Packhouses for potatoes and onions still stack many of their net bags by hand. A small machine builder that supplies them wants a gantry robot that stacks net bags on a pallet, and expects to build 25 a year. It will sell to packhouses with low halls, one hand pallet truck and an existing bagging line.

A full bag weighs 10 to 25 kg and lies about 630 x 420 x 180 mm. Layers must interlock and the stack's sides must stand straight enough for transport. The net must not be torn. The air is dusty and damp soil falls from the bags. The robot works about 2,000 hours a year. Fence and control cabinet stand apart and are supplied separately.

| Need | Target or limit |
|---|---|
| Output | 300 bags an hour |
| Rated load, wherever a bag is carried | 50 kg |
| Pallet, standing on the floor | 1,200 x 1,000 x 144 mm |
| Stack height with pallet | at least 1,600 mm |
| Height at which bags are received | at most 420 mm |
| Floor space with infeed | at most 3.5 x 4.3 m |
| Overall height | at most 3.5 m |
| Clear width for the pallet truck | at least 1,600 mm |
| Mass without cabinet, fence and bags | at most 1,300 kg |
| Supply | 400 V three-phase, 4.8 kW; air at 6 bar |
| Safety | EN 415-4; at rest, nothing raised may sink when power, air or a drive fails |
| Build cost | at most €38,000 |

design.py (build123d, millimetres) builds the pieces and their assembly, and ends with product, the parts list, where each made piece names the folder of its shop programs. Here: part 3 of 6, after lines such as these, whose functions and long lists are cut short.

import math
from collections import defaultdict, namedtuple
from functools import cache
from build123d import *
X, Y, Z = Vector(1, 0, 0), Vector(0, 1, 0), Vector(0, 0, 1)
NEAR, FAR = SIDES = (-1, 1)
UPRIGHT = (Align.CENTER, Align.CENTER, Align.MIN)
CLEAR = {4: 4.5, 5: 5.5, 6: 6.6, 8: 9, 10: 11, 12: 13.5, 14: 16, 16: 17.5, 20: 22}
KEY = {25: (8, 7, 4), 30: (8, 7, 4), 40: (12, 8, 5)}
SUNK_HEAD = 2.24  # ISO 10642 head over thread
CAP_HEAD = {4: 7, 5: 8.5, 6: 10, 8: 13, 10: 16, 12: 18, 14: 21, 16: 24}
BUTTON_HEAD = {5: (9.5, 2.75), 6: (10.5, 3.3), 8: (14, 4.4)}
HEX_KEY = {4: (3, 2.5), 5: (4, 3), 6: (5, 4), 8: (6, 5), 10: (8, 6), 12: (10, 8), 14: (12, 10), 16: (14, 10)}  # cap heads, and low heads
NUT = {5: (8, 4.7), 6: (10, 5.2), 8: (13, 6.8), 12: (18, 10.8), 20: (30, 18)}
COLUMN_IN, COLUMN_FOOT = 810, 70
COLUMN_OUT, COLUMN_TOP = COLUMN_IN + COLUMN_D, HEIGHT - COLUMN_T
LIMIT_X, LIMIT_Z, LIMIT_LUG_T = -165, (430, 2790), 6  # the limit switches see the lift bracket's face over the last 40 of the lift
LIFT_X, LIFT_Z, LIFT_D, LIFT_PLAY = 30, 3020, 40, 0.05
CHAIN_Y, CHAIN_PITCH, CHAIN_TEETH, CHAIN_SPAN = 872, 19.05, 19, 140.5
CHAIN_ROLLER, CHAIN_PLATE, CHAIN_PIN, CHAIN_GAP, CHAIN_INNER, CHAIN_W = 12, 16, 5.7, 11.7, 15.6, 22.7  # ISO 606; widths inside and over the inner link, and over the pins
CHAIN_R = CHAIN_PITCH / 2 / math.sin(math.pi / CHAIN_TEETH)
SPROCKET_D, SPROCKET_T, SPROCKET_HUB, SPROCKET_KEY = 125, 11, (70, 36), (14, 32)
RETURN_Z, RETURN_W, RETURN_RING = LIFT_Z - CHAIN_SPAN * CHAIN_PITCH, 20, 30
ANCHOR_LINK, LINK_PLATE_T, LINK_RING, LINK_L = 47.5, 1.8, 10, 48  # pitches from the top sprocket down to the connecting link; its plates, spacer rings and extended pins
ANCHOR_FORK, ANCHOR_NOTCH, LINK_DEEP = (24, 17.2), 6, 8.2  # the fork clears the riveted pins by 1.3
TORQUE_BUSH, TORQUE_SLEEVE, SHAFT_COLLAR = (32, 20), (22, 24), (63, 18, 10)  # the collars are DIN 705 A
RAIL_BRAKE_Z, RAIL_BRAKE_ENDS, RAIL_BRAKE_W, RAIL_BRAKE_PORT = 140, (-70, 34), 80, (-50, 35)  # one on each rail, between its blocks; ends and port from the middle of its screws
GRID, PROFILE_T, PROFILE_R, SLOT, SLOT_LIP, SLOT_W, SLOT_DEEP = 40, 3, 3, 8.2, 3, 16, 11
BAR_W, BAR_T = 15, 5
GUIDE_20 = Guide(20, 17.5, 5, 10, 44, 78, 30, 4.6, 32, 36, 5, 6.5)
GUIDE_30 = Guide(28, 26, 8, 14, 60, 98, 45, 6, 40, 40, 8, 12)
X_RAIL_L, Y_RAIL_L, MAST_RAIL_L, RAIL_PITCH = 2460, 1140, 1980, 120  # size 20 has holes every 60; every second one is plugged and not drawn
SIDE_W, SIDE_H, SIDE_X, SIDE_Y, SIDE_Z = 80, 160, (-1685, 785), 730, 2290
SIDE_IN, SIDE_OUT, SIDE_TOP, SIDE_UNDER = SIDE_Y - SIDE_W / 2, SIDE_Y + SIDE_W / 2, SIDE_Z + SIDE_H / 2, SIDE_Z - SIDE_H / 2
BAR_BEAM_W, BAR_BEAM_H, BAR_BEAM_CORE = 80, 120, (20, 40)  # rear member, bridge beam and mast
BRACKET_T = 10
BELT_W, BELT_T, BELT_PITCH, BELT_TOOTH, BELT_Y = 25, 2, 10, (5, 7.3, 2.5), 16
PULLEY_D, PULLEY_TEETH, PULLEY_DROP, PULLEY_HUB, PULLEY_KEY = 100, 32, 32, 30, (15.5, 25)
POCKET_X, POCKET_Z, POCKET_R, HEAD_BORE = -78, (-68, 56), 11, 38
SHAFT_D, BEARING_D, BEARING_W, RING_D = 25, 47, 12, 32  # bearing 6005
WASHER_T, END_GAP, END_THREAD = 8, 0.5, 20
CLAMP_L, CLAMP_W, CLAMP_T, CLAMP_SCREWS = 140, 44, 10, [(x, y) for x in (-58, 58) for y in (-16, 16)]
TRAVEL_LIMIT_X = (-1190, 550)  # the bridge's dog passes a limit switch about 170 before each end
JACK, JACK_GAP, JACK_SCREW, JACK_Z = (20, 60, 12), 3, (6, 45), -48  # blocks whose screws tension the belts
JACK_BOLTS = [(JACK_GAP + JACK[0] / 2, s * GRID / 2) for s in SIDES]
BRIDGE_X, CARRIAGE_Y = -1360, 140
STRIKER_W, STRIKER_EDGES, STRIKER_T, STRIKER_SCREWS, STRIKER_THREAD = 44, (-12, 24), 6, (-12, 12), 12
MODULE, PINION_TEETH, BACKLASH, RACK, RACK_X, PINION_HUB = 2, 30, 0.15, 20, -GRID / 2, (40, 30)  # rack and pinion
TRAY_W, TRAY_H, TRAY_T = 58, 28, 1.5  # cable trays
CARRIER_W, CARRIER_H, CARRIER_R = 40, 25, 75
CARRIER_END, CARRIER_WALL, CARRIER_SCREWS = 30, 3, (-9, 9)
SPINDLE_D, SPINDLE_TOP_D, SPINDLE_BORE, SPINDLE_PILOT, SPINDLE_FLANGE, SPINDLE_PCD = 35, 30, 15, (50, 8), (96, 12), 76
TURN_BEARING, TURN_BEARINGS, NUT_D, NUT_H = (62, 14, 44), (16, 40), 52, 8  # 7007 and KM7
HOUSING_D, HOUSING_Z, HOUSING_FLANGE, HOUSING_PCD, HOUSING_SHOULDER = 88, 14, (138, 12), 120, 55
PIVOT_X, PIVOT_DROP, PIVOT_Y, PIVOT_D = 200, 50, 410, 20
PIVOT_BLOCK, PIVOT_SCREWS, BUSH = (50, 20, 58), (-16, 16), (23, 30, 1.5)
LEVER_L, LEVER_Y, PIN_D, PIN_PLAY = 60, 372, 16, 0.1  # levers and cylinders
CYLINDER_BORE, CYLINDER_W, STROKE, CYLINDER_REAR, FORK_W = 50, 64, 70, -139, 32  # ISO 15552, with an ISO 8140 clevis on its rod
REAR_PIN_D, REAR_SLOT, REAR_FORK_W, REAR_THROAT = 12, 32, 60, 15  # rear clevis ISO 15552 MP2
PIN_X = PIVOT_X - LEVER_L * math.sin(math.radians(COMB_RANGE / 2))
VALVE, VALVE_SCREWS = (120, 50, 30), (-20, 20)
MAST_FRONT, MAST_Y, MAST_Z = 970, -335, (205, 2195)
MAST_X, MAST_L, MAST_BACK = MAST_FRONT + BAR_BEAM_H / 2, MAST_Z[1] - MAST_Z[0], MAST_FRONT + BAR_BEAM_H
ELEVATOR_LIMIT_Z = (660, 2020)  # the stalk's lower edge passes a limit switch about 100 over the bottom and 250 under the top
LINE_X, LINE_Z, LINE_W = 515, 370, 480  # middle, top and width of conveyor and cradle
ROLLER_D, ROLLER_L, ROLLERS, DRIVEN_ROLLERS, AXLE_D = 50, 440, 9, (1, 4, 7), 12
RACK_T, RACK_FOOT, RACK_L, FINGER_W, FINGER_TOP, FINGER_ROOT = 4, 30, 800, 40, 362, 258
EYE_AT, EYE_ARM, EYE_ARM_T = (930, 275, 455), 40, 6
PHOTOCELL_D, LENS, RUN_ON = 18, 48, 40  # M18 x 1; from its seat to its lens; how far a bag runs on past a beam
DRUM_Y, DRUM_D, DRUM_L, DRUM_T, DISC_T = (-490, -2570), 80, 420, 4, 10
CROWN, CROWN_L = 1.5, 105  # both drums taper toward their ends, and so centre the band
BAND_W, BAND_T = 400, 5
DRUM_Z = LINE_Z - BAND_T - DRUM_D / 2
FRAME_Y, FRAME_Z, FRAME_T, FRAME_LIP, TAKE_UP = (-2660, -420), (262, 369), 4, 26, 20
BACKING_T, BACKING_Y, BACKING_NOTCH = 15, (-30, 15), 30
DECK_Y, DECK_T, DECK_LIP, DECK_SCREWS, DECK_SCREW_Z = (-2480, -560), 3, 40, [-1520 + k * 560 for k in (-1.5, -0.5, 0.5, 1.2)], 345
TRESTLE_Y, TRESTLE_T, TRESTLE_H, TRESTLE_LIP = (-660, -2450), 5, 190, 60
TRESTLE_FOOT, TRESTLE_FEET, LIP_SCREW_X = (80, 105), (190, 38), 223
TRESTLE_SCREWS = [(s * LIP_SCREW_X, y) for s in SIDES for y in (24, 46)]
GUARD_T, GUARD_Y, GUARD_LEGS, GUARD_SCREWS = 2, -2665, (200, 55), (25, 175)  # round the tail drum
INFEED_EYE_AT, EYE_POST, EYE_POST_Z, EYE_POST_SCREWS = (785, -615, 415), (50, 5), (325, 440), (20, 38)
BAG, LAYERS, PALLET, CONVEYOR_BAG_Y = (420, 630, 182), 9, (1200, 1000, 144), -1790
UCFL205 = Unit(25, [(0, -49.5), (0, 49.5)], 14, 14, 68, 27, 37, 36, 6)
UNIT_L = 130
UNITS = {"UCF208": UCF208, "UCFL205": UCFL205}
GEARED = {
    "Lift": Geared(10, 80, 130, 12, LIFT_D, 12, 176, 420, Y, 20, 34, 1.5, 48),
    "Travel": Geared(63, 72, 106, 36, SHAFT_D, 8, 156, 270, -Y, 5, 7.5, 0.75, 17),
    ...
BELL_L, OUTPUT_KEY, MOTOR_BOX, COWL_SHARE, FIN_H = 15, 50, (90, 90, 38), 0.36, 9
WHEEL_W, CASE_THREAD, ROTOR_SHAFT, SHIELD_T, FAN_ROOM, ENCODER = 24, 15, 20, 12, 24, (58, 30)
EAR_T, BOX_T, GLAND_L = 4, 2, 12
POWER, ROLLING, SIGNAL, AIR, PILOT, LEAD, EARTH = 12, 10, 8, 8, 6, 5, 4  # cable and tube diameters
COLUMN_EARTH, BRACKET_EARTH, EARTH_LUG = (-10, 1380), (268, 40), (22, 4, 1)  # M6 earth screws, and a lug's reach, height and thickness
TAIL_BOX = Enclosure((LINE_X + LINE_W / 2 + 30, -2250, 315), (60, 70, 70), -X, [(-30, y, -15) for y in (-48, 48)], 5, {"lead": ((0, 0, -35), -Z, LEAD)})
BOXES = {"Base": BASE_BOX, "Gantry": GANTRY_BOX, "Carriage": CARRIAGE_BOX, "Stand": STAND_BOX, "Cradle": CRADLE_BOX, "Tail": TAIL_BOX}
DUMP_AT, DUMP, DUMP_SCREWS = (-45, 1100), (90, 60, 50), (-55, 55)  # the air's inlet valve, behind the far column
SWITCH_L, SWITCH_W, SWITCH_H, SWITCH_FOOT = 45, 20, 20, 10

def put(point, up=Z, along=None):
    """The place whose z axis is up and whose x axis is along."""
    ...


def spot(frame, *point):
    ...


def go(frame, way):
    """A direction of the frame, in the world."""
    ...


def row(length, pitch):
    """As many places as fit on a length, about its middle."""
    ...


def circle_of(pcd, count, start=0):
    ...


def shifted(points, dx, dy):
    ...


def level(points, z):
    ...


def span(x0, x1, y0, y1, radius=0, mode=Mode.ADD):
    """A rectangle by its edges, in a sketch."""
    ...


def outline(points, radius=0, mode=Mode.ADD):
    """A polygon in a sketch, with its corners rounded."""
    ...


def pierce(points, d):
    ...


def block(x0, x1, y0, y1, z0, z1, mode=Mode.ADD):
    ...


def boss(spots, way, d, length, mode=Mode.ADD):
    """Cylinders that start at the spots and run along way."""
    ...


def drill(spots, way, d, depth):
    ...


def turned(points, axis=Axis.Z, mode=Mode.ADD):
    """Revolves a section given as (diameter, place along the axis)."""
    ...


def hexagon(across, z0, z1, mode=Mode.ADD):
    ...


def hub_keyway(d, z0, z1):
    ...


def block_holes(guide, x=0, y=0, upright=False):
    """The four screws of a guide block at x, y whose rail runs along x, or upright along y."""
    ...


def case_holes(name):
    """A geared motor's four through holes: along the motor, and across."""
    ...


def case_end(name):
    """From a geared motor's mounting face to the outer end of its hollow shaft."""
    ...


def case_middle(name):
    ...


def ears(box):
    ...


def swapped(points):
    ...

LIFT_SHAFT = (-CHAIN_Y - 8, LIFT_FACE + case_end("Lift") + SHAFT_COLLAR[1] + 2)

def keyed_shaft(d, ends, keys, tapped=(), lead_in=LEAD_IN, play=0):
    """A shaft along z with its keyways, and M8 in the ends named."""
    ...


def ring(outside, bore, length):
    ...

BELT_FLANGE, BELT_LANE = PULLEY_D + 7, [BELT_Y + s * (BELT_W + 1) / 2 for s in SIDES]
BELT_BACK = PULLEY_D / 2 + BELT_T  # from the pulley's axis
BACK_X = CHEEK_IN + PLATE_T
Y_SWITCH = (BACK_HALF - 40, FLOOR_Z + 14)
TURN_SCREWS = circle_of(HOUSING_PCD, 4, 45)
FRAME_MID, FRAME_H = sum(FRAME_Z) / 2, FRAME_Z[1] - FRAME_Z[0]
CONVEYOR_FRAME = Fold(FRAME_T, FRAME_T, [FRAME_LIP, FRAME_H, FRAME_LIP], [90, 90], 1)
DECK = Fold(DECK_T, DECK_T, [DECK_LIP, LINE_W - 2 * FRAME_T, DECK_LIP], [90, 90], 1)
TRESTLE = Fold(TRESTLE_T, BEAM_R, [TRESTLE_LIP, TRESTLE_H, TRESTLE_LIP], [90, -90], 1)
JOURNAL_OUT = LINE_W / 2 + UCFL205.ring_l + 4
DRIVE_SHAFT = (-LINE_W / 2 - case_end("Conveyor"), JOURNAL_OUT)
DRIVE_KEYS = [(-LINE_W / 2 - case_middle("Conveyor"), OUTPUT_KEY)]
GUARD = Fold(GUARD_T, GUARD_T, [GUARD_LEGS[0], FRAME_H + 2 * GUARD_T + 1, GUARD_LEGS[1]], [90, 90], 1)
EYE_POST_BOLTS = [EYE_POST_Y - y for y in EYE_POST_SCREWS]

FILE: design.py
DRUM_OUTLINE = [(DRUM_D - CROWN, -DRUM_L / 2), (DRUM_D, CROWN_L - DRUM_L / 2), (DRUM_D, DRUM_L / 2 - CROWN_L), (DRUM_D - CROWN, DRUM_L / 2)]


def conveyor_side_blank(hand):
    """x runs along the conveyor from the drive drum; hand 1 carries the geared motor, -1 the bearing."""
    head, tail = 0, DRUM_Y[1] - DRUM_Y[0]
    axis = hand * (DRUM_Z - FRAME_MID)
    with BuildSketch() as blank:
        span(FRAME_Y[0] - DRUM_Y[0], FRAME_Y[1] - DRUM_Y[0], *CONVEYOR_FRAME.edges, 4)
        pierce([(head, axis)], HEAD_BORE)
        if hand < 0:
            pierce(shifted(swapped(UCFL205.holes), head, axis), CLEAR[UCFL205.screw])
        with Locations((tail + JACK_GAP - TAKE_UP / 2, axis)):
            SlotCenterToCenter(TAKE_UP, SHAFT_D + 3, mode=Mode.SUBTRACT)
            with Locations(*swapped(UCFL205.holes)):
                SlotCenterToCenter(TAKE_UP, CLEAR[UCFL205.screw], mode=Mode.SUBTRACT)
        pierce(shifted(JACK_BOLTS, tail + UNIT_L / 2, axis), CLEAR[8])
        pierce([(y - DRUM_Y[0], hand * (DECK_SCREW_Z - FRAME_MID)) for y in DECK_SCREWS + EYE_POST_BOLTS * (hand < 0)], CLEAR[6])
    return blank.sketch


def conveyor_side(hand):
    with BuildPart() as part:
        add(CONVEYOR_FRAME.bent(conveyor_side_blank(hand)))
        drill([(y + dy - DRUM_Y[0], -hand * FRAME_H / 2, LINE_W / 2 - x) for y in TRESTLE_Y for x, dy in TRESTLE_SCREWS if x > 0], Y * hand, CLEAR[6], FRAME_T)
        drill([(GUARD_Y + y - DRUM_Y[0], -hand * FRAME_H / 2, LINE_W / 2 - LIP_SCREW_X) for y in GUARD_SCREWS], Y * hand, 5, FRAME_T)
        if hand > 0:
            drill(level(shifted(case_holes("Conveyor"), 0, DRUM_Z - FRAME_MID), 0), Z, CLEAR[8], FRAME_T)
        else:
            drill([(p.Y - DRUM_Y[0], FRAME_MID - p.Z, 0) for p in ears(TAIL_BOX)], Z, TAIL_BOX.screw, FRAME_T)
    return part.part


@cache
def make_conveyor_motor_side():
    return conveyor_side(1)


@cache
def make_conveyor_bearing_side():
    return conveyor_side(-1)


@cache
def make_backing_plate():
    """Lies inside the channel and takes a flange bearing's screws, where no spanner reaches."""
    with BuildPart() as part:
        with BuildSketch():
            span(-UNIT_L / 2, UNIT_L / 2, *BACKING_Y, 5)
            span(-BACKING_NOTCH / 2, BACKING_NOTCH / 2, -BACKING_NOTCH / 2, BACKING_NOTCH, 12, Mode.SUBTRACT)
            pierce(swapped(UCFL205.holes), UCFL205.screw)
        extrude(amount=BACKING_T)
    return part.part


def conveyor_deck_blank():
    with BuildSketch() as blank:
        span(0, DECK_Y[1] - DECK_Y[0], *DECK.edges, 4)
    return blank.sketch


@cache
def make_conveyor_deck():
    with BuildPart() as part:
        add(DECK.bent(conveyor_deck_blank()))
        for s in SIDES:
            drill([(y - DECK_Y[0], s * DECK.legs[1] / 2, LINE_Z - BAND_T - DECK_SCREW_Z) for y in DECK_SCREWS + EYE_POST_BOLTS * (s > 0)], Y * -s, CLEAR[6], DECK_T)
    return part.part


def tail_guard_blank():
    with BuildSketch() as blank:
        span(-LINE_W / 2, LINE_W / 2, *GUARD.edges, 4)
        pierce([(s * LIP_SCREW_X, GUARD.flat(0, GUARD_LEGS[0] - y)) for s in SIDES for y in GUARD_SCREWS], CLEAR[5])
    return blank.sketch


@cache
def make_tail_guard():
    """Shuts the frame's end, and its underside as far as the trestle, where the band runs onto the drum."""
    with BuildPart() as part:
        add(GUARD.bent(tail_guard_blank()))
    return part.part


@cache
def make_photocell_post():
    (leg, wall), (z0, z1) = EYE_POST, EYE_POST_Z
    with BuildPart() as part:
        with BuildSketch():
            outline([(0, 0), (leg, 0), (leg, wall), (wall, wall), (wall, leg), (0, leg)])
        extrude(amount=z1 - z0)
        drill([(x, 0, DECK_SCREW_Z - z0) for x in EYE_POST_SCREWS], Y, CLEAR[6], wall)
        drill([(0, INFEED_EYE_AT[0] - LINE_X - LINE_W / 2, INFEED_EYE_AT[2] - z0)], X, PHOTOCELL_D, wall)
    return part.part


def trestle_blank():
    with BuildSketch() as blank:
        span(-LINE_W / 2, LINE_W / 2, *TRESTLE.edges, 6)
        RectangleRounded(LINE_W - 160, TRESTLE_H - 100, 25, mode=Mode.SUBTRACT)
        pierce([(s * TRESTLE_FEET[0], TRESTLE.flat(0, TRESTLE_LIP - TRESTLE_FEET[1])) for s in SIDES], CLEAR[12])
    return blank.sketch


@cache
def make_trestle():
    with BuildPart() as part:
        add(TRESTLE.bent(trestle_blank()))
        drill([(x, TRESTLE_H / 2 + TRESTLE_T, -y) for x, y in TRESTLE_SCREWS], -Y, CLEAR[6], TRESTLE_T)
    return part.part


@cache
def make_drum_shell():
    bore = DRUM_D - 2 * DRUM_T
    with BuildPart() as part:
        turned([(bore, -DRUM_L / 2), *DRUM_OUTLINE, (bore, DRUM_L / 2)])
    return part.part


@cache
def make_drum_disc():
    with BuildPart() as part:
        with BuildSketch():
            Circle(DRUM_D / 2 - DRUM_T - 0.1)
            pierce([(0, 0)], SHAFT_D + 0.2)
        extrude(amount=DISC_T)
    return part.part


@cache
def make_drive_drum_shaft():
    return keyed_shaft(SHAFT_D, DRIVE_SHAFT, DRIVE_KEYS)


@cache
def make_tail_drum_shaft():
    return keyed_shaft(SHAFT_D, (-JOURNAL_OUT, JOURNAL_OUT), ())


# ---------------------------------------------------------------- bought: fasteners and bearings


@cache
def make_cap_screw(d, length):
    head = CAP_HEAD[d]
    with BuildPart() as part:
        turned([(0, -length), (d, -length), (d, 0), (head, 0), (head, 0.9 * d), (head - 0.2 * d, d), (0, d)])
        hexagon(HEX_KEY[d][0], d / 2, d, Mode.SUBTRACT)
    return part.part


@cache
def make_sunk_screw(d, length):
    head = SUNK_HEAD * d
    with BuildPart() as part:
        turned([(0, -length), (d, -length), (d, (d - head) / 2), (head, 0), (0, 0)])
        hexagon(HEX_KEY[d][1], -0.4 * d, 0, Mode.SUBTRACT)
    return part.part


@cache
def make_button_screw(d, length):
    head, high = BUTTON_HEAD[d]
    with BuildPart() as part:
        turned([(0, -length), (d, -length), (d, 0), (head, 0), (head, 0.2 * high), (0.85 * head, 0.65 * high), (0.55 * head, high), (0, high)])
        hexagon(HEX_KEY[d][1], high / 3, high, Mode.SUBTRACT)
    return part.part


@cache
def make_set_screw(d, length):
    with BuildPart() as part:
        turned([(0, -length), (0.7 * d, -length), (d, 0.15 * d - length), (d, 0), (0, 0)])
        hexagon(d / 2, -d / 2, 0, Mode.SUBTRACT)
    return part.part


@cache
def make_nut(d):
    across, high = NUT[d]
    with BuildPart() as part:
        hexagon(across, 0, high)
        drill([(0, 0, 0)], Z, d, high)
    return part.part


@cache
def sleeve(bore, outside, length):
    with BuildPart() as part:
        turned([(bore, 0), (outside, 0), (outside, length), (bore, length)])
    return part.part


@cache
def make_slot_nut():
    """Lies under the lips of a slot that runs along x; z = 0 is the profile's face."""
    half = [(BAR_W / 2, -SLOT_LIP), (BAR_W / 2, 3 - SLOT_DEEP), (BAR_W / 2 - 2.5, 0.5 - SLOT_DEEP)]
    with BuildPart() as part:
        with BuildSketch(Plane.YZ):
            outline(half + [(-x, y) for x, y in reversed(half)])
        extrude(amount=11, both=True)
        drill([(0, 0, 0)], -Z, 8, SLOT_DEEP)
    return part.part


@cache
def make_key(d, length):
    width, high, _ = KEY[d]
    with BuildPart() as part:
        with BuildSketch(Plane.YZ):
            SlotOverall(length, width, rotation=90)
        extrude(amount=high)
    return part.part


@cache
def make_e_clip(pin):
    with BuildPart() as part:
        with BuildSketch():
            Circle(pin.clip_d / 2)
            pierce([(0, 0)], pin.groove)
            span(0, pin.clip_d, -pin.mouth / 2, pin.mouth / 2, mode=Mode.SUBTRACT)
        extrude(amount=pin.clip_t)
    return part.part


@cache
def make_shaft_collar():
    outside, wide, grub = SHAFT_COLLAR
    with BuildPart() as part:
        add(ring(outside, LIFT_D + 0.02, wide))
        drill([(0, 0, wide / 2)], X, grub, outside)
    return part.part

def contact_race(play=0):
    """The line between an angular-contact bearing's rings; the inner ring's high shoulder is on top."""
    _, wide, low = TURN_BEARING
    return [(low + play, 0), (low + play, 5), (low + 8 + play, 9), (low + 8 + play, wide)]


@cache
def make_contact_ring(d, play):
    with BuildPart() as part:
        turned([(d, 0), *contact_race(play), (d, TURN_BEARING[1])])
    return part.part


@cache
def make_locknut():
    with BuildPart() as part:
        turned([(SPINDLE_D, 0), (TURN_BEARING[2], 0), (NUT_D, 2.5), (NUT_D, NUT_H), (SPINDLE_D, NUT_H)])
        with PolarLocations(NUT_D / 2, 4):
            Box(4, 5, NUT_H, align=UPRIGHT, mode=Mode.SUBTRACT)
    return part.part


@cache
def make_comb_bush():
    outside, flange, thick = BUSH
    bore, tight, length = PIVOT_D + 0.1, outside + 0.08, PIVOT_BLOCK[1]
    with BuildPart() as part:
        turned([(bore, -length), (tight, -length), (tight, 0), (flange, 0), (flange, thick), (bore, thick)])
    return part.part


def race(unit, play=0):
    """The section of a flange unit's ring and balls."""
    wide, top = unit.boss - 24 + play, unit.boss_h - 6
    return [(unit.ring + play, 2), (unit.ring + play, 6 - play), (wide, 6 - play), (wide, top + play), (unit.ring + play, top + play), (unit.ring + play, unit.ring_l)]


def grub_z(unit):
    return unit.ring_l - 0.75 * unit.grub


@cache
def make_flange_housing(name):
    unit = UNITS[name]
    with BuildPart() as part:
        with BuildSketch():
            if len(unit.holes) == 4:
                RectangleRounded(UNIT_L, UNIT_L, 14)
            else:
                tip, taper = UNIT_L / 2 - unit.holes[1][1], math.radians(24)
                apex = unit.holes[1][1] + tip / math.sin(taper)
                outline([(apex * math.tan(taper), 0), (0, apex), (-apex * math.tan(taper), 0), (0, -apex)], tip)
            pierce(unit.holes, CLEAR[unit.screw])
        extrude(amount=unit.flange)
        turned([(0, unit.flange), (unit.boss, unit.flange), (unit.boss, unit.boss_h - 3), (unit.boss - 6, unit.boss_h), (0, unit.boss_h)])
        turned([(0, 0), (unit.ring + 0.1, 0), *race(unit, 0.1), (0, unit.ring_l)], mode=Mode.SUBTRACT)
    return part.part


@cache
def make_flange_ring(name):
    unit = UNITS[name]
    with BuildPart() as part:
        turned([(unit.bore + 0.02, 2), *race(unit), (unit.bore + 0.02, unit.ring_l)])
        drill([(0, 0, grub_z(unit))], X, unit.grub, unit.ring)
    return part.part


@cache
def make_foot(d, base, high):
    with BuildPart() as part:
        turned([(0, 0), (base, 0), (base, 0.1 * base), (0.8 * base, 0.2 * base), (2 * d, 0.3 * base), (d, 0.3 * base), (d, high), (0, high)])
        drill(level(circle_of(0.75 * base, 2), 0), Z, round(0.65 * d), high)  # for floor anchors
    return part.part


@cache
def make_buffer(d, high, thread):
    with BuildPart() as part:
        turned([(0, -2 * thread), (thread, -2 * thread), (thread, 0), (d, 0), (d, 0.7 * high), (0.7 * d, high), (0, high)])
    return part.part


# ---------------------------------------------------------------- bought: guides, belts and chains


def rail_section(guide, play=0):
    w, h = guide.rail_w / 2 + play, guide.rail_h
    half = [(w, 0), (w, 0.35 * h + play), (0.75 * w, 0.5 * h), (0.75 * w, 0.6 * h), (w, 0.75 * h - play), (w, h + play)]
    return half + [(-x, y) for x, y in reversed(half)]


def rail_holes(guide, length, pitch, high):
    spots = [(x, 0, high) for x in row(length, pitch)]
    drill(spots, -Z, CAP_HEAD[guide.rail_screw] + 1, high - guide.seat)
    drill(spots, -Z, CLEAR[guide.rail_screw], high)


@cache
def make_rail(guide, length, pitch):
    with BuildPart() as part:
        with BuildSketch(Plane.YZ):
            outline(rail_section(guide))
        extrude(amount=length / 2, both=True)
        rail_holes(guide, length, pitch, guide.rail_h)
    return part.part


@cache
def make_guide_block(guide):
    """A steel body between two end caps with wipers."""
    body = guide.length / 2 - 13
    with BuildPart() as part:
        block(-body, body, -guide.w / 2, guide.w / 2, guide.gap, guide.h)
        block(-guide.length / 2, guide.length / 2, 1 - guide.w / 2, guide.w / 2 - 1, guide.gap, guide.h - 1)
        with BuildSketch(Plane.YZ):
            outline(rail_section(guide, 0.04))
        extrude(amount=guide.length, both=True, mode=Mode.SUBTRACT)
        drill(level(block_holes(guide), guide.h), -Z, guide.screw, guide.thread)
    return part.part


@cache
def make_rail_brake():
    """Springs clamp it on the rail unless air holds it off; it has a guide block's height and screws."""
    wide, g, (x, z) = RAIL_BRAKE_W, GUIDE_30, RAIL_BRAKE_PORT
    with BuildPart() as part:
        block(*RAIL_BRAKE_ENDS, -wide / 2, wide / 2, g.gap, g.h)
        with BuildSketch(Plane.YZ):
            outline(rail_section(g, 0.25))
        extrude(amount=g.length, both=True, mode=Mode.SUBTRACT)
        drill(level(block_holes(g), g.h), -Z, g.screw, g.thread)
        for s in SIDES:
            drill([(x, s * wide / 2, z)], Y * -s, PILOT, 8)
    return part.part


@cache
def make_carrier_end():
    """An energy chain's end bracket; the cables run through it along x."""
    with BuildPart() as part:
        block(-CARRIER_END / 2, CARRIER_END / 2, -CARRIER_W / 2, CARRIER_W / 2, 0, CARRIER_H)
        block(-CARRIER_END, CARRIER_END, CARRIER_WALL - CARRIER_W / 2, CARRIER_W / 2 - CARRIER_WALL, CARRIER_WALL, CARRIER_H, Mode.SUBTRACT)
        drill([(0, y, 0) for y in CARRIER_SCREWS], Z, CLEAR[5], CARRIER_WALL)
    return part.part


@cache
def make_rack():
    pitch, slope = math.pi * MODULE, math.tan(math.radians(20))
    line, count = RACK - MODULE, int(Y_RAIL_L / pitch)
    half = [(pitch / 4 + MODULE * slope, RACK), (pitch / 4 - 1.25 * MODULE * slope, line - 1.25 * MODULE)]
    gaps = [x for x in (CARRIAGE_Y + k * pitch for k in range(-count, count)) if abs(x) < Y_RAIL_L / 2 - pitch / 2]
    teeth = [(x + dx, z) for x in gaps for dx, z in [*((-dx, z) for dx, z in half), *reversed(half)]]
    with BuildPart() as part:
        with BuildSketch(Plane.XZ):
            outline([(Y_RAIL_L / 2, RACK), (Y_RAIL_L / 2, 0), (-Y_RAIL_L / 2, 0), (-Y_RAIL_L / 2, RACK), *teeth])
        extrude(amount=RACK / 2, both=True)
        rail_holes(GUIDE_20, Y_RAIL_L, RAIL_PITCH, RACK)
    return part.part


def belt_tooth(play=0):
    """Across and down from the belt's land."""
    tip, root, high = BELT_TOOTH
    return [(-root / 2 - play, 0), (-tip / 2 - play, -high - play), (tip / 2 + play, -high - play), (root / 2 + play, 0)]


@cache
def make_toothed_belt(centres):
    """Runs round a pulley at the origin and an idler on the x axis; its two ends butt in the clamp and are drawn as one."""
    run = [Location((k * BELT_PITCH, 0)) for k in range(1, round(centres / BELT_PITCH))]
    bend = [Location((centres, 0), -k * 360 / PULLEY_TEETH) for k in range(PULLEY_TEETH // 2 + 1)]
    seats = [turn * seat for turn in (Location(), Location((centres, 0), 180)) for seat in run + bend]
    inside = Wire.make_polygon([spot(seat, x, PULLEY_D / 2 + y, 0) for seat in seats for x, y in belt_tooth()])
    outside = Pos(centres / 2, 0) * SlotCenterToCenter(centres, 2 * BELT_BACK).wire()
    with BuildPart() as part:
        extrude(Face(outside, [inside]).translate(Z * -BELT_W / 2), amount=BELT_W, dir=Z, clean=False)
    return part.part


@cache
def make_belt_clamp():
    """Its toothed face is z = 0."""
    teeth = [(x + dx, z) for x in row(CLAMP_L + 30, BELT_PITCH) for dx, z in belt_tooth(0.1)]
    with BuildPart() as part:
        with BuildSketch(Plane.XZ):
            outline([(CLAMP_L / 2, 0), (CLAMP_L / 2, -CLAMP_T), (-CLAMP_L / 2, -CLAMP_T), (-CLAMP_L / 2, 0), *teeth])
        extrude(amount=CLAMP_W / 2, both=True)
        for s in SIDES:  # ledges that the screws draw against
            block(-CLAMP_L / 2, CLAMP_L / 2, s * (BELT_W + 1) / 2, s * CLAMP_W / 2, -CLAMP_T, BELT_T)
        drill(level(CLAMP_SCREWS, BELT_T), -Z, 5, BELT_T + CLAMP_T)
    return part.part


@cache
def make_pulley():
    (z0, z1), r = BELT_LANE, PULLEY_D / 2
    with BuildPart() as part:
        with BuildSketch(Plane.XY.offset(z0)):
            Circle(r)
            with PolarLocations(r + 0.3, PULLEY_TEETH):
                outline([(y, x) for x, y in belt_tooth(0.4)], mode=Mode.SUBTRACT)
        extrude(amount=z1 - z0)
        boss([(0, 0, z0 - 1), (0, 0, z1)], Z, BELT_FLANGE, 1)
        boss([(0, 0, 0)], Z, RING_D, PULLEY_HUB)
        drill([(0, 0, 0)], Z, SHAFT_D + 0.02, PULLEY_HUB)
        hub_keyway(SHAFT_D, 0, PULLEY_HUB)
    return part.part


def chain_teeth():
    """A sprocket's plate about z = 0, with a roller's seat toward +x."""
    seat, tip = CHAIN_ROLLER / 2 + 0.04, SPROCKET_D / 2 - CHAIN_R
    with BuildSketch() as plate:
        Circle(SPROCKET_D / 2)
        with PolarLocations(CHAIN_R, CHAIN_TEETH):
            Circle(seat, mode=Mode.SUBTRACT)
            outline([(-0.5 * seat, -0.86 * seat), (tip + 1, -1.6 * seat), (tip + 1, 1.6 * seat), (-0.5 * seat, 0.86 * seat)], mode=Mode.SUBTRACT)
    extrude(plate.sketch, amount=SPROCKET_T / 2, both=True)


SPROCKET_GRUB = SPROCKET_HUB[1] - SPROCKET_T / 2 - 9


@cache
def make_lift_sprocket():
    wide, long = SPROCKET_HUB
    with BuildPart() as part:
        chain_teeth()
        boss([(0, 0, -SPROCKET_T / 2)], Z, wide, long)
        drill([(0, 0, -long)], Z, LIFT_D + 0.02, 2 * long)
        hub_keyway(LIFT_D, -long, long)
        drill([(0, 0, SPROCKET_GRUB)], -X, 8, wide)
    return part.part


def return_race(play=0):
    half = [(RETURN_RING + play, RETURN_W / 2), (RETURN_RING + play, 4 + play), (RETURN_RING + 8 + play, 4 + play)]
    return [(d, -z) for d, z in half] + half[::-1]


@cache
def make_return_sprocket():
    with BuildPart() as part:
        chain_teeth()
        boss([(0, 0, 2 - RETURN_W / 2)], Z, 46, RETURN_W - 4)
        turned([(0, -RETURN_W / 2), *return_race(0.05), (0, RETURN_W / 2)], mode=Mode.SUBTRACT)
    return part.part


@cache
def make_return_ring():
    with BuildPart() as part:
        turned([(16.1, -RETURN_W / 2), *return_race(), (16.1, RETURN_W / 2)])
    return part.part


@cache
def make_chain():
    """Hangs toward -y from a sprocket at the origin, with one outer link left to the connecting link; its plates and pins are drawn as two bands."""
    length, step = CHAIN_SPAN * CHAIN_PITCH, 360 / CHAIN_TEETH
    arc = [(-CHAIN_R * math.cos(math.radians(k * step)), CHAIN_R * math.sin(math.radians(k * step))) for k in range(1, CHAIN_TEETH // 2 + 1)]
    half = arc + [(-CHAIN_R, -k * CHAIN_PITCH) for k in range(math.ceil(CHAIN_SPAN))]
    low, high = ((s / 2 - ANCHOR_LINK) * CHAIN_PITCH for s in SIDES)
    rollers = half + [(-x, -length - y) for x, y in half]
    with BuildPart() as part:
        with BuildSketch(Plane.XY.offset(CHAIN_GAP / 2), Plane.XY.offset(-CHAIN_W / 2)):
            with Locations((0, -length / 2)):
                SlotCenterToCenter(length, 2 * CHAIN_R + CHAIN_PLATE, rotation=90)
                SlotCenterToCenter(length, 2 * CHAIN_R - CHAIN_PLATE, rotation=90, mode=Mode.SUBTRACT)
        extrude(amount=(CHAIN_W - CHAIN_GAP) / 2)
        for s in SIDES:
            block(-2 * CHAIN_R, 0, low - CHAIN_PITCH / 2, high + CHAIN_PITCH / 2, s * CHAIN_INNER / 2, s * CHAIN_W, Mode.SUBTRACT)
        boss(level(rollers, -CHAIN_GAP / 2), Z, CHAIN_ROLLER, CHAIN_GAP)
        drill([(-CHAIN_R, y, -CHAIN_W) for y in (low, high)], Z, CHAIN_PIN + 0.06, 2 * CHAIN_W)
    return part.part


@cache
def make_connecting_link():
    inside = CHAIN_INNER / 2 + 0.1
    with BuildPart() as part:
        with BuildSketch(Plane.XY.offset(inside), Plane.XY.offset(-inside - LINK_PLATE_T)):
            SlotCenterToCenter(CHAIN_PITCH, CHAIN_PLATE)
        extrude(amount=LINK_PLATE_T)
        for s in SIDES:
            boss([(e * CHAIN_PITCH / 2, 0, s * inside) for e in SIDES], Z * s, LINK_RING, ANCHOR_FORK[0] / 2 - 0.2 - inside)
        boss([(s * CHAIN_PITCH / 2, 0, -LINK_L / 2) for s in SIDES], Z, CHAIN_PIN, LINK_L)
    return part.part


@cache
def make_conveyor_band():
    centres = DRUM_Y[0] - DRUM_Y[1]
    with BuildPart() as part:
        with BuildSketch():
            SlotCenterToCenter(centres, DRUM_D + 2 * BAND_T)
            SlotCenterToCenter(centres, DRUM_D, mode=Mode.SUBTRACT)
        extrude(amount=BAND_W / 2, both=True)
    return part.part


AXLE_L = LINE_W - 2 * RACK_T


def roller_core(driven, play=0):
    """The axle's section, with its bearings and, if driven, its motor."""
    end, d = ROLLER_L / 2 - 4, AXLE_D + play
    half = [(d, AXLE_L / 2), (d, end + play), (32 + play, end + play), (32 + play, end - 10 - play), (d, end - 10 - play)]
    motor = [(d, 160), (42, 160), (42, -60), (d, -60)] if driven else []
    return half + motor + [(d, -z) for d, z in reversed(half)]


@cache
def make_roller_axle(driven):
    with BuildPart() as part:
        turned([(0, AXLE_L / 2), *roller_core(driven), (0, -AXLE_L / 2)])
        for s in SIDES:
            drill([(0, 0, s * AXLE_L / 2)], Z * -s, 8, 15)
    return part.part


@cache
def make_roller_tube():
    with BuildPart() as part:
        boss([(0, 0, -ROLLER_L / 2)], Z, ROLLER_D, ROLLER_L)
        fillet(part.edges().filter_by(GeomType.CIRCLE), 3)
        turned([(0, AXLE_L / 2), *roller_core(False, 0.1), (0, -AXLE_L / 2)], mode=Mode.SUBTRACT)
        drill([(0, 0, 18 - ROLLER_L / 2)], Z, ROLLER_D - 3, ROLLER_L - 36)
    return part.part


# ---------------------------------------------------------------- bought: geared motors; the teeth in the cases are not drawn


def gearing(name):
    """The worm's or pinion's radius and start, and the wheel's radius and middle."""
    g = GEARED[name]
    worm = round(g.half / 5)
    if abs(g.offset) < g.half / 2:
        return worm, g.half / 2, g.half - 18, case_middle(name) - worm - WHEEL_W / 2 - 0.5
    return worm, 12 - g.half, abs(g.offset) - worm - 0.5, case_middle(name)


@cache
def make_reducer_case(name):
    g, (worm, start, wheel, wheel_z) = GEARED[name], gearing(name)
    side, top, middle = math.copysign(1, g.offset), g.stand + g.thick, case_middle(name)
    reach = side * max(g.half, abs(g.offset) + 0.55 * g.half)
    with BuildPart() as part:
        with BuildSketch(Plane.XY.offset(g.stand)):
            span(-g.half, g.half, -side * g.half, reach, 12)
        extrude(amount=g.thick)
        with BuildSketch():
            if name == "Turn":
                Circle(HOUSING_FLANGE[0] / 2)
            else:
                RectangleRounded(2 * g.half, g.half + 16, 12)
        extrude(amount=g.stand)
        for z in row(g.thick, 14):  # cooling ribs
            block(14 - g.half, g.half - 14, reach - 6, reach + 6, middle + z - 4, middle + z + 4, Mode.SUBTRACT)
            block(-g.half - 5, 5 - g.half, 14 - g.half, g.half - 14, middle + z - 4, middle + z + 4, Mode.SUBTRACT)
        boss([(g.half, g.offset, middle)], X, g.motor_d - 2 * FIN_H, BELL_L)
        drill([(0, 0, 0)], Z, g.bore + 15.1, top)
        drill([(0, 0, wheel_z - WHEEL_W / 2 - 0.1)], Z, 2 * wheel + 4, WHEEL_W + 0.2)
        drill([(start - 1, g.offset, middle)], X, 2 * worm + 3, 3 * g.half)
        if name == "Turn":
            drill(level(TURN_SCREWS, 0), Z, g.screw, CASE_THREAD)
            drill(level(TURN_SCREWS, top), -Z, g.screw, CASE_THREAD)
        else:
            drill(level(case_holes(name), 0), Z, CLEAR[g.screw], top)
    return part.part


@cache
def make_reducer_wheel(name):
    """The wheel on its hollow output shaft."""
    g, (_, _, wheel, z), end = GEARED[name], gearing(name), case_end(name)
    hub, z0, z1 = g.bore + 15, z - WHEEL_W / 2, z + WHEEL_W / 2
    with BuildPart() as part:
        turned([(g.bore + 0.02, 0), (g.bore + 9, 0), (hub, 3), (hub, z0), (2 * wheel, z0), (2 * wheel, z1), (hub, z1), (hub, end), (g.bore + 0.02, end)])
        hub_keyway(g.bore, 0, end)
    return part.part


def brake_length(name):
    return 48 if GEARED[name].brake > 10 else 32


def motor_lengths(name):
    """From the motor's flange to its cowl, its encoder and its end."""
    g = GEARED[name]
    encoder = g.motor_l - 2 - ENCODER[1]
    return min(round((1 - COWL_SHARE) * g.motor_l), encoder - FAN_ROOM - brake_length(name) * (g.brake > 0)), encoder, g.motor_l


SOCKET_WAY = (X - Y).normalized()


def motor_gland(name):
    """Where the cable leaves the terminal box, along the motor's axis."""
    return Vector(GEARED[name].motor_d / 2 + MOTOR_BOX[2] / 2, 0, motor_lengths(name)[0] / 2 + MOTOR_BOX[0] / 2 + GLAND_L)


def encoder_socket(name):
    return SOCKET_WAY * (GEARED[name].motor_d / 2 + GLAND_L) + Z * (motor_lengths(name)[1] + ENCODER[1] / 2)


@cache
def make_stator(name):
    """Finned frame, end shields, fan cowl and terminal box, along z."""
    d, (frame, _, end), (long, wide, high) = GEARED[name].motor_d, motor_lengths(name), MOTOR_BOX
    r, bore = d / 2, d / 2 + 1
    with BuildPart() as part:
        boss([(0, 0, frame - SHIELD_T)], Z, d, end - frame + SHIELD_T)
        fillet(part.edges().sort_by(Axis.Z)[-1], 5)
        drill([(0, 0, frame)], Z, d - 4, end - frame - 2)
        drill(level(circle_of(0.7 * d, 12), end), -Z, 10, 3)  # air inlets
        with BuildSketch(Plane.XY.offset(SHIELD_T)):
            with PolarLocations(r - FIN_H, 24):
                Rectangle(2 * FIN_H - 1, 3)
        extrude(amount=frame - 2 * SHIELD_T)
        boss([(0, 0, 0)], Z, d - 2 * FIN_H, frame)
        with BuildSketch(Plane.YZ.offset(r - 3 * FIN_H)):
            span(-wide / 2 + 8, wide / 2 - 8, (frame - long) / 2 + 2, (frame + long) / 2 - 2, 6)
        extrude(amount=3 * FIN_H)
        with BuildSketch(Plane.YZ.offset(r)):
            span(-wide / 2, wide / 2, (frame - long) / 2, (frame + long) / 2, 10)
        extrude(amount=high)
        boss([motor_gland(name)], -Z, 22, GLAND_L)
        drill([motor_gland(name)], -Z, POWER, 2 * GLAND_L)
        drill([(0, 0, SHIELD_T)], Z, bore, frame - 2 * SHIELD_T)
        drill([(0, 0, 0)], Z, ROTOR_SHAFT + 0.1, frame)
        drill([encoder_socket(name)], -SOCKET_WAY, 15, r)
    return part.part


@cache
def make_rotor(name):
    """Worm or pinion, cage rotor and fan on one shaft."""
    g, (worm, start, _, _), (frame, encoder, end) = GEARED[name], gearing(name), motor_lengths(name)
    tip, core, shaft = start - g.half - BELL_L, g.motor_d / 2, ROTOR_SHAFT
    with BuildPart() as part:
        turned([(0, tip), (2 * worm, tip), (2 * worm, -BELL_L), (shaft, -BELL_L), (shaft, SHIELD_T + 0.1), (core, SHIELD_T + 0.1), (core, frame - SHIELD_T - 0.1),
                (shaft, frame - SHIELD_T - 0.1), (shaft, encoder - 2), (shaft / 2, encoder - 2), (shaft / 2, end - 8), (0, end - 8)])
        with Locations((0, 0, encoder - 20)):
            Cylinder(0.4 * g.motor_d, 2, align=UPRIGHT)
            with PolarLocations(0.28 * g.motor_d, 8):
                Box(0.22 * g.motor_d, 2, 16, align=UPRIGHT)
    return part.part


@cache
def make_encoder(name):
    z = motor_lengths(name)[1]
    with BuildPart() as part:
        boss([(0, 0, z)], Z, *ENCODER)
        boss([encoder_socket(name)], -SOCKET_WAY, 14.5, encoder_socket(name).dot(SOCKET_WAY) - ENCODER[0] / 2 + 3)
        drill([encoder_socket(name)], -SOCKET_WAY, SIGNAL, GLAND_L)
        drill([(0, 0, z)], Z, ROTOR_SHAFT / 2 + 0.1, ENCODER[1] - 4)
    return part.part


@cache
def make_brake(name):
    """Magnet body, armature and lining, on the rear shield."""
    d, z, long = 0.7 * GEARED[name].motor_d, motor_lengths(name)[0], brake_length(name)
    with BuildPart() as part:
        turned([(ROTOR_SHAFT + 0.2, z), (d - 20, z), (d - 20, z + 10), (d, z + 10), (d, z + long), (ROTOR_SHAFT + 0.2, z + long)])
    return part.part


# ---------------------------------------------------------------- bought: air and electrics

CYLINDER_L = PIN_X - CYLINDER_REAR
BARREL_X, CAP_L, PISTON_L, ROD_D = (27, 203), 36, 32, 20
CYLINDER_PORTS = [(x, 0, -CYLINDER_W / 2 - 8) for x in (BARREL_X[0] + CAP_L / 2, BARREL_X[1] - CAP_L / 2, sum(BARREL_X) / 2)]
CYLINDER_LINES = (AIR, AIR, LEAD)  # to open, to shut, and from the two end switches


def fork(x, pin, wide, slot, throat, root):
    """A clevis about a pin at x that lies along z; its slot reaches throat along x, and its body root."""
    with BuildSketch() as cheek:
        with Locations((x, 0)):
            Circle(pin)
        span(x, x + root, -pin, pin)
        pierce([(x, 0)], pin + PIN_PLAY / 2)
    extrude(cheek.sketch, amount=wide / 2, both=True)
    block(x - throat, x + throat, -wide, wide, -slot / 2, slot / 2, Mode.SUBTRACT)


@cache
def make_cylinder_barrel():
    """From its rear pin along x."""
    x0, x1 = BARREL_X
    with BuildPart() as part:
        fork(0, REAR_PIN_D, REAR_FORK_W, REAR_SLOT, REAR_THROAT, x0)
        block(REAR_THROAT + 2, x0, -REAR_FORK_W / 2, REAR_FORK_W / 2, -REAR_FORK_W / 2, REAR_FORK_W / 2)
        with BuildSketch(Plane.YZ.offset(x0), Plane.YZ.offset(x1 - CAP_L)):
            RectangleRounded(CYLINDER_W, CYLINDER_W, 6)
        extrude(amount=CAP_L)
        with BuildSketch(Plane.YZ.offset(x0)):
            RectangleRounded(CYLINDER_W - 4, CYLINDER_W - 4, 12)
        extrude(amount=x1 - x0)
        boss([(x1, 0, 0)], X, 40, 26)
        block(x0 + CAP_L + 4, x1 - CAP_L - 4, -4, 4, -CYLINDER_W / 2 - 3, 2 - CYLINDER_W / 2)  # end switches
        boss(CYLINDER_PORTS, Z, 16, 10)
        for port, d in zip(CYLINDER_PORTS, CYLINDER_LINES):
            drill([port], Z, d, 8)
        drill([(x0 + CAP_L, 0, 0)], X, CYLINDER_BORE, PISTON_L + STROKE)
        drill([(x1 - CAP_L - 4, 0, 0)], X, ROD_D + 0.1, 2 * CAP_L)
    return part.part


@cache
def make_cylinder_rod():
    start = BARREL_X[0] + CAP_L + 0.5
    with BuildPart() as part:
        fork(CYLINDER_L, PIN_D, FORK_W, PIN_D, FORK_W, -2 * FORK_W)
        boss([(start, 0, 0)], X, CYLINDER_BORE - 0.1, PISTON_L)
        boss([(start, 0, 0)], X, ROD_D, CYLINDER_L - 2 * FORK_W - start)
    return part.part


VALVE_INLET, VALVE_PLUG = (0, VALVE[1] / 2, 22), (45, VALVE[1] / 2 - 12, 13)
VALVE_OUTLETS = {s: [(x, -s * VALVE[1] / 2, 15) for x in places] for s, places in zip(SIDES, ((-32, -52, -42), (-40, 10, -15)))}


@cache
def make_valve():
    """5/3 valve with its two solenoids; z = 0 is its mounting face."""
    long, wide, high = VALVE
    with BuildPart() as part:
        block(-long / 2, long / 4, -wide / 2, wide / 2, 0, high)
        for x in (long / 4, -3 * long / 4):
            block(x, x + long / 4, -wide / 2, wide / 2 - 12, 0, high - 4)
        drill([(x, 0, 0) for x in VALVE_SCREWS], Z, CLEAR[5], high)
        drill([VALVE_INLET], -Y, AIR, 10)
        for s in SIDES:
            for outlet, d in zip(VALVE_OUTLETS[s], CYLINDER_LINES):
                drill([outlet], Y * s, d, 10)
    return part.part


DUMP_INLET, DUMP_OUTLET, DUMP_PLUG = (-DUMP[0] / 2, 18, 35), (DUMP[0] / 2, 18, 35), (DUMP[0] / 2, -18, 35)


@cache
def make_dump_valve():
    """3/2 valve with its solenoid, silencer and lock-out knob; z = 0 is its mounting face."""
    long, wide, high = DUMP
    with BuildPart() as part:
        block(-long / 2, long / 2, -wide / 2, wide / 2, 0, high)
        block(DUMP_SCREWS[0] - 9, DUMP_SCREWS[1] + 9, -10, 10, 0, EAR_T)
        boss([(0, 0, high)], Z, 36, 22)
        boss([(-long / 2, -18, 35)], -X, 18, 35)
        drill([(x, 0, 0) for x in DUMP_SCREWS], Z, CLEAR[6], EAR_T)
        drill([DUMP_INLET], X, AIR, 10)
        drill([DUMP_OUTLET], -X, AIR, 10)
        drill([DUMP_PLUG], -X, LEAD, 10)
    return part.part


@cache
def make_box(name):
    """A terminal box about its middle, with its ears, its glands and the terminals inside."""
    box = BOXES[name]
    size, back = Vector(*box.size), box.back
    deep = abs(size.dot(back))
    with BuildPart() as part:
        Box(*size)
        fillet(part.edges().filter_by(Axis((0, 0, 0), back)), 5)
        for ear in (Vector(*ear) for ear in box.ears):
            out = max((X, -X, Y, -Y, Z, -Z), key=lambda way: ear.dot(way) - abs(size.dot(way)) / 2 - (way == back))
            with Locations(put(ear - out * 4, -back, out)):
                Box(26, 20, EAR_T, align=UPRIGHT)
            drill([ear], -back, CLEAR[box.screw], EAR_T)
        Box(*(v - 2 * BOX_T for v in size), mode=Mode.SUBTRACT)
        with Locations(put(back * (deep / 2 - BOX_T), -back)):
            Box(0.5 * min(size), 0.3 * min(size), 0.5 * deep, align=UPRIGHT)
        for point, way, d in box.glands.values():
            boss([point], way, d + 6, GLAND_L)
            drill([Vector(*point) - way * BOX_T], way, d, GLAND_L + BOX_T)
    return part.part


@cache
def make_earth_lug():
    reach, high, thick = EARTH_LUG
    with BuildPart() as part:
        with BuildSketch():
            Circle(6)
            span(0, reach / 2 + 2, -2, 2)
            pierce([(0, 0)], CLEAR[6])
        extrude(amount=thick)
        boss([(reach, 0, high)], -X, 2 * high - 0.5, reach / 2)
        drill([(reach, 0, high)], -X, EARTH, reach / 2 - 2)
    return part.part


@cache
def make_stop_button():
    with BuildPart() as part:
        turned([(0, 0), (30, 0), (30, 10), (20, 10), (20, 20), (40, 20), (40, 27), (30, 33), (0, 34)])
    return part.part


@cache
def make_proximity_switch():
    with BuildPart() as part:
        block(-SWITCH_W / 2, SWITCH_L - SWITCH_W / 2, -SWITCH_W / 2, SWITCH_W / 2, 0, SWITCH_FOOT)
        block(SWITCH_W / 2, SWITCH_L - SWITCH_W / 2, -SWITCH_W / 2, SWITCH_W / 2, 0, SWITCH_H)
        drill([(0, 0, 0)], Z, CLEAR[8], SWITCH_FOOT)
    return part.part


@cache
def make_photocell():
    """Looks sideways, along x."""
    with BuildPart() as part:
        boss([(0, 0, -60)], Z, PHOTOCELL_D, 75)
        hexagon(24, 0, 4)
        drill([(7, 0, -LENS)], X, 10, 3)
    return part.part


# ---------------------------------------------------------------- the work


@cache
def make_bag():
    with BuildPart() as part:
        with BuildSketch():
            RectangleRounded(*BAG[:2], 110)
        extrude(amount=BAG[2])
        fillet(part.edges().group_by(Axis.Z)[0] + part.edges().group_by(Axis.Z)[-1], 80)
    return part.part


@cache
def make_pallet():
    (long, wide, high), board = PALLET, 22
    xs, ys = [k * (long - 145) / 2 for k in (-1, 0, 1)], [k * (wide - 145) / 2 for k in (-1, 0, 1)]
    with BuildPart() as part:
        for y in ys:
            block(-long / 2, long / 2, y - 72.5, y + 72.5, 0, board)
        with Locations(*[(x, y, board) for x in xs for y in ys]):
            Box(145, 145, high - 3 * board, align=UPRIGHT)
        with Locations(*[(x, 0, high - 2 * board) for x in xs]):
            Box(145, wide, board, align=UPRIGHT)
        with Locations(*[(0, k * (wide - 120) / 6, high - board) for k in range(-3, 4)]):
            Box(long, 120, board, align=UPRIGHT)
    return part.part


# ---------------------------------------------------------------- every copy's place, body and turn in the order of assembly

at, bodies, joins, groups, motors = defaultdict(list), defaultdict(list), [], [], {}
HAND = {NEAR: "near", FAR: "far"}
# Every screw and nut but those of the covers and take-ups is set with thread locker


def xyz(v):
    return [round(c, 4) + 0 for c in v]


class Kit:
    """What is built up in one place. A move leads from a copy's seat outward."""

    def __init__(self, name, body):
        self.name, self.body, self.steps = name, body, []

    def add(self, piece, place, body=None):
        at[piece].append(place)
        name = f"{piece}-{len(at[piece])}"
        bodies[body or self.body].append(name)
        return name

    def step(self, names, *moves, **how):
        if len(moves) > 1:
            how["path"] = [xyz(move) for move in moves]
        elif moves:
            how.update({"from": xyz(moves[0].normalized()), "travel": round(moves[0].length)})
        self.steps.append({"put": names, **how})

    def fit(self, piece, place, *moves, body=None, **how):
        name = self.add(piece, place, body)
        self.step([name], *moves, **how)
        return name

    def fit_all(self, piece, places, *moves, body=None, **how):
        names = [self.add(piece, place, body) for place in places]
        self.step(names, *moves, **how)
        return names

    def join(self, how, piece, place, move, *to, body=None):
        name = self.fit(piece, place, move, body=body)
        joins.extend([name, other, how] for other in to)
        return name

    def weld(self, piece, place, move, *to):
        return self.join("weld", piece, place, move, *to)

    def screw(self, kind, d, length, spots, way, *then, body=None, **how):
        return self.fit_all(f"{kind} screw M{d}x{length}", [put(p, -way) for p in spots], way * -(length + 2), *then, body=body, **how)

    def take(self, kit, *moves):
        groups.append({"group": kit.name, "steps": kit.steps})
        self.step([f"@{kit.name}"], *moves)


def fit_rail(kit, name, guide, place, length, pitch, blocks, body, screw_l, brakes=()):
    """A rail with its blocks and brakes; these are pushed aside for the screws that they cover."""
    up, along = go(place, Z), go(place, X)
    riders = [(f"{name} block", x) for x in blocks] + [("Rail brake", x) for x in brakes]
    names = [kit.add(f"{name} rail", place)] + [kit.add(piece, place * Pos(x, 0, 0), body) for piece, x in riders]
    kit.step(names, up * 60)
    push = along * math.copysign(blocks[1] - blocks[0] + guide.length + 20, -sum(blocks))
    middles = [*blocks, *(x + sum(RAIL_BRAKE_ENDS) / 2 for x in brakes)]
    covered = [x for x in row(length, pitch) if min(abs(x - b) for b in middles) < guide.length / 2 + 10]
    seats = [spot(place, x, 0, guide.seat) for x in row(length, pitch) if x not in covered]
    kit.screw("Cap", guide.rail_screw, screw_l, seats, -up)
    if covered:
        kit.screw("Cap", guide.rail_screw, screw_l, [spot(place, x, 0, guide.seat) for x in covered], -up, aside={block: xyz(push) for block in names[1:]})


def fit_key(kit, shaft, d, middle, length, body, *then):
    return kit.fit(f"Key {KEY[d][0]}x{length}", shaft * Pos(d / 2 - KEY[d][2], 0, middle), go(shaft, X) * (KEY[d][2] + 1), *then, body=body)


def fit_bearing(kit, name, place, move, inner, outer, seat):
    rings = [kit.add(f"{name} inner ring", place, inner), kit.add(f"{name} outer ring", place, outer)]
    kit.step(rings, move)
    joins.append([rings[1], seat, "press"])
    return rings[0]


def fit_flange_unit(kit, name, place, body, screw_l, *then):
    """The ring's set screw is left for the caller, once the shaft is in."""
    unit, up = UNITS[name], go(place, Z)
    kit.step([kit.add(f"{name} housing", place), kit.add(f"{name} ring", place, body)], up * (unit.ring_l + 10))
    kit.screw("Cap", unit.screw, screw_l, [spot(place, x, y, unit.flange) for x, y in unit.holes], -up, *then)


def lock_flange_unit(kit, name, place, body):
    unit = UNITS[name]
    kit.screw("Set", unit.grub, unit.grub, [spot(place, unit.bore / 2 + unit.grub, 0, grub_z(unit))], go(place, -X), body=body)


def fit_geared_motor(kit, name, face, key_way, turning, screw_l=0):
    g, out = GEARED[name], go(face, Z)
    motors[name] = motor = face * put((g.half + BELL_L, g.offset, case_middle(name)), X, g.box)
    parts = [kit.add(f"{name} reducer case", face), kit.add(f"{name} reducer wheel", put(face.position, out, key_way), turning), kit.add(f"{name} stator", motor),
             kit.add(f"{name} rotor", motor, f"{name.lower()} rotor"), kit.add(f"{name} encoder", motor)]
    kit.step(parts + [kit.add(f"{name} brake", motor) for _ in range(g.brake > 0)], out * (case_end(name) + 20) * (1 if screw_l else -1))
    if screw_l:
        kit.screw("Cap", g.screw, screw_l, [spot(face, x, y, g.stand + g.thick) for x, y in case_holes(name)], -out)


def fit_end_washer(kit, point, out, body=None, screw_l=25):
    """Holds a hub lengthwise only; the key takes the torque."""
    kit.fit("End washer", put(point, out), out * 40, body=body)
    kit.screw("Sunk", 8, screw_l, [Vector(*point) + out * WASHER_T], -out, body=body)


def fit_foot(kit, x, y, d, high, under):
    foot = Kit(f"foot at {x:.0f}, {y:.0f}", "portal")
    foot.fit(f"Foot M{d}", put((x, y, 0)))
    foot.fit(f"Nut M{d}", put((x, y, under - NUT[d][1])), Z * high)
    kit.take(foot, Z * -high)


def fit_box(kit, name, length):
    box = BOXES[name]
    fitted = kit.fit(f"{name} box", put(box.at), box.back * -60)
    kit.screw("Cap", box.screw, length, [p - box.back * EAR_T for p in ears(box)], box.back)
    return fitted


def fit_switch(kit, place):
    up = go(place, Z)
    kit.fit("Proximity switch", place, up * 40)
    kit.screw("Cap", 8, 20, [spot(place, 0, 0, SWITCH_FOOT)], -up)


def fit_jack(kit, place, bolt_l, reach=0):
    """The screw pushes an idler or anchor away; then that one's own screws and the locknut are tightened. reach: how much further its tip stands out."""
    (d, length), (long, _, high), up, back = JACK_SCREW, JACK, go(place, Z), go(place, X)
    kit.fit("Jack block", place, up * 30)
    kit.screw("Cap", 8, bolt_l, [spot(place, x, y, high) for x, y in JACK_BOLTS], -up)
    jack = Kit(f"jack screw at {xyz(place.position)}", kit.body)
    jack.fit(f"Set screw M{d}x{length}", place * put((length - reach, 0, high / 2), X, Y))
    jack.fit(f"Nut M{d}", place * put((JACK_GAP + long, 0, high / 2), X, Y), back * -length)
    kit.take(jack, back * (JACK_GAP + long + reach + 2), up * 30)


def fit_earth(kit, place, screw_l):
    kit.fit("Earth lug", place, go(place, Z) * 20)
    kit.screw("Cap", 6, screw_l, [spot(place, 0, 0, EARTH_LUG[2])], go(place, -Z))


def fit_slot_nuts(kit, seats, along, length):
    kit.fit_all("Slot nut", [put(point, up, along) for point, up in seats], along * length)


def fit_striker(kit, place):
    out = go(place, Z)
    kit.fit("Striker", place, out * 20)
    kit.screw("Sunk", 6, 16, [spot(place, x, 0, STRIKER_T) for x in STRIKER_SCREWS], -out)


def fit_carrier_end(kit, place, screw_l, tray=False):
    """In a tray its screws take nuts."""
    up = go(place, Z)
    kit.fit("Energy chain end", place, up * 40)
    kit.screw("Button", 5, screw_l, [spot(place, 0, y, CARRIER_WALL) for y in CARRIER_SCREWS], -up, up * CARRIER_H)
    if tray:
        kit.fit_all("Nut M5", [place * put((0, y, -TRAY_T), -Z) for y in CARRIER_SCREWS], up * -15)


def fit_shaft_collar(kit, y):
    _, wide, grub = SHAFT_COLLAR
    place = put((LIFT_X, y, LIFT_Z), Y, Z)
    kit.fit("Shaft collar", place, Y * (LIFT_SHAFT[1] - y + 5), body="lift shaft")
    kit.screw("Set", grub, 12, [spot(place, LIFT_D / 2 + 12, 0, wide / 2)], -Z, body="lift shaft")


LIMIT_SWITCHES = [put((LIMIT_X, COLUMN_IN - LIMIT_LUG_T, z), -Y, along) for z, along in zip(LIMIT_Z, (Z, -Z))]
TRAVEL_SWITCHES = [put((x, SIDE_IN, SIDE_TOP - GRID / 2), -Y, -X) for x in TRAVEL_LIMIT_X]
CROSS_SWITCH = put((BRIDGE_X + BACK_X, CARRIAGE_Y + Y_SWITCH[0], Y_SWITCH[1]), X, Y)
MAST_SWITCHES = [put((MAST_X, MAST_Y + BAR_BEAM_W / 2, z), Y, along) for z, along in zip(ELEVATOR_LIMIT_Z, (-Z, Z))]
EARTHS = put((COLUMN_EARTH[0], COLUMN_OUT, COLUMN_EARTH[1]), Y, Z), put((BRACKET_EARTH[0], SIDE_OUT + BRACKET_T, SIDE_Z - BRACKET_EARTH[1]), Y, X)
DUMP_VALVE_AT = put((DUMP_AT[0], COLUMN_OUT, DUMP_AT[1]), Y, Z)

CRADLE_EYE, INFEED_EYE = put(Vector(*EYE_AT) + Y * LENS, Y, -X), put(Vector(*INFEED_EYE_AT) - Y * LENS, -Y, -X)
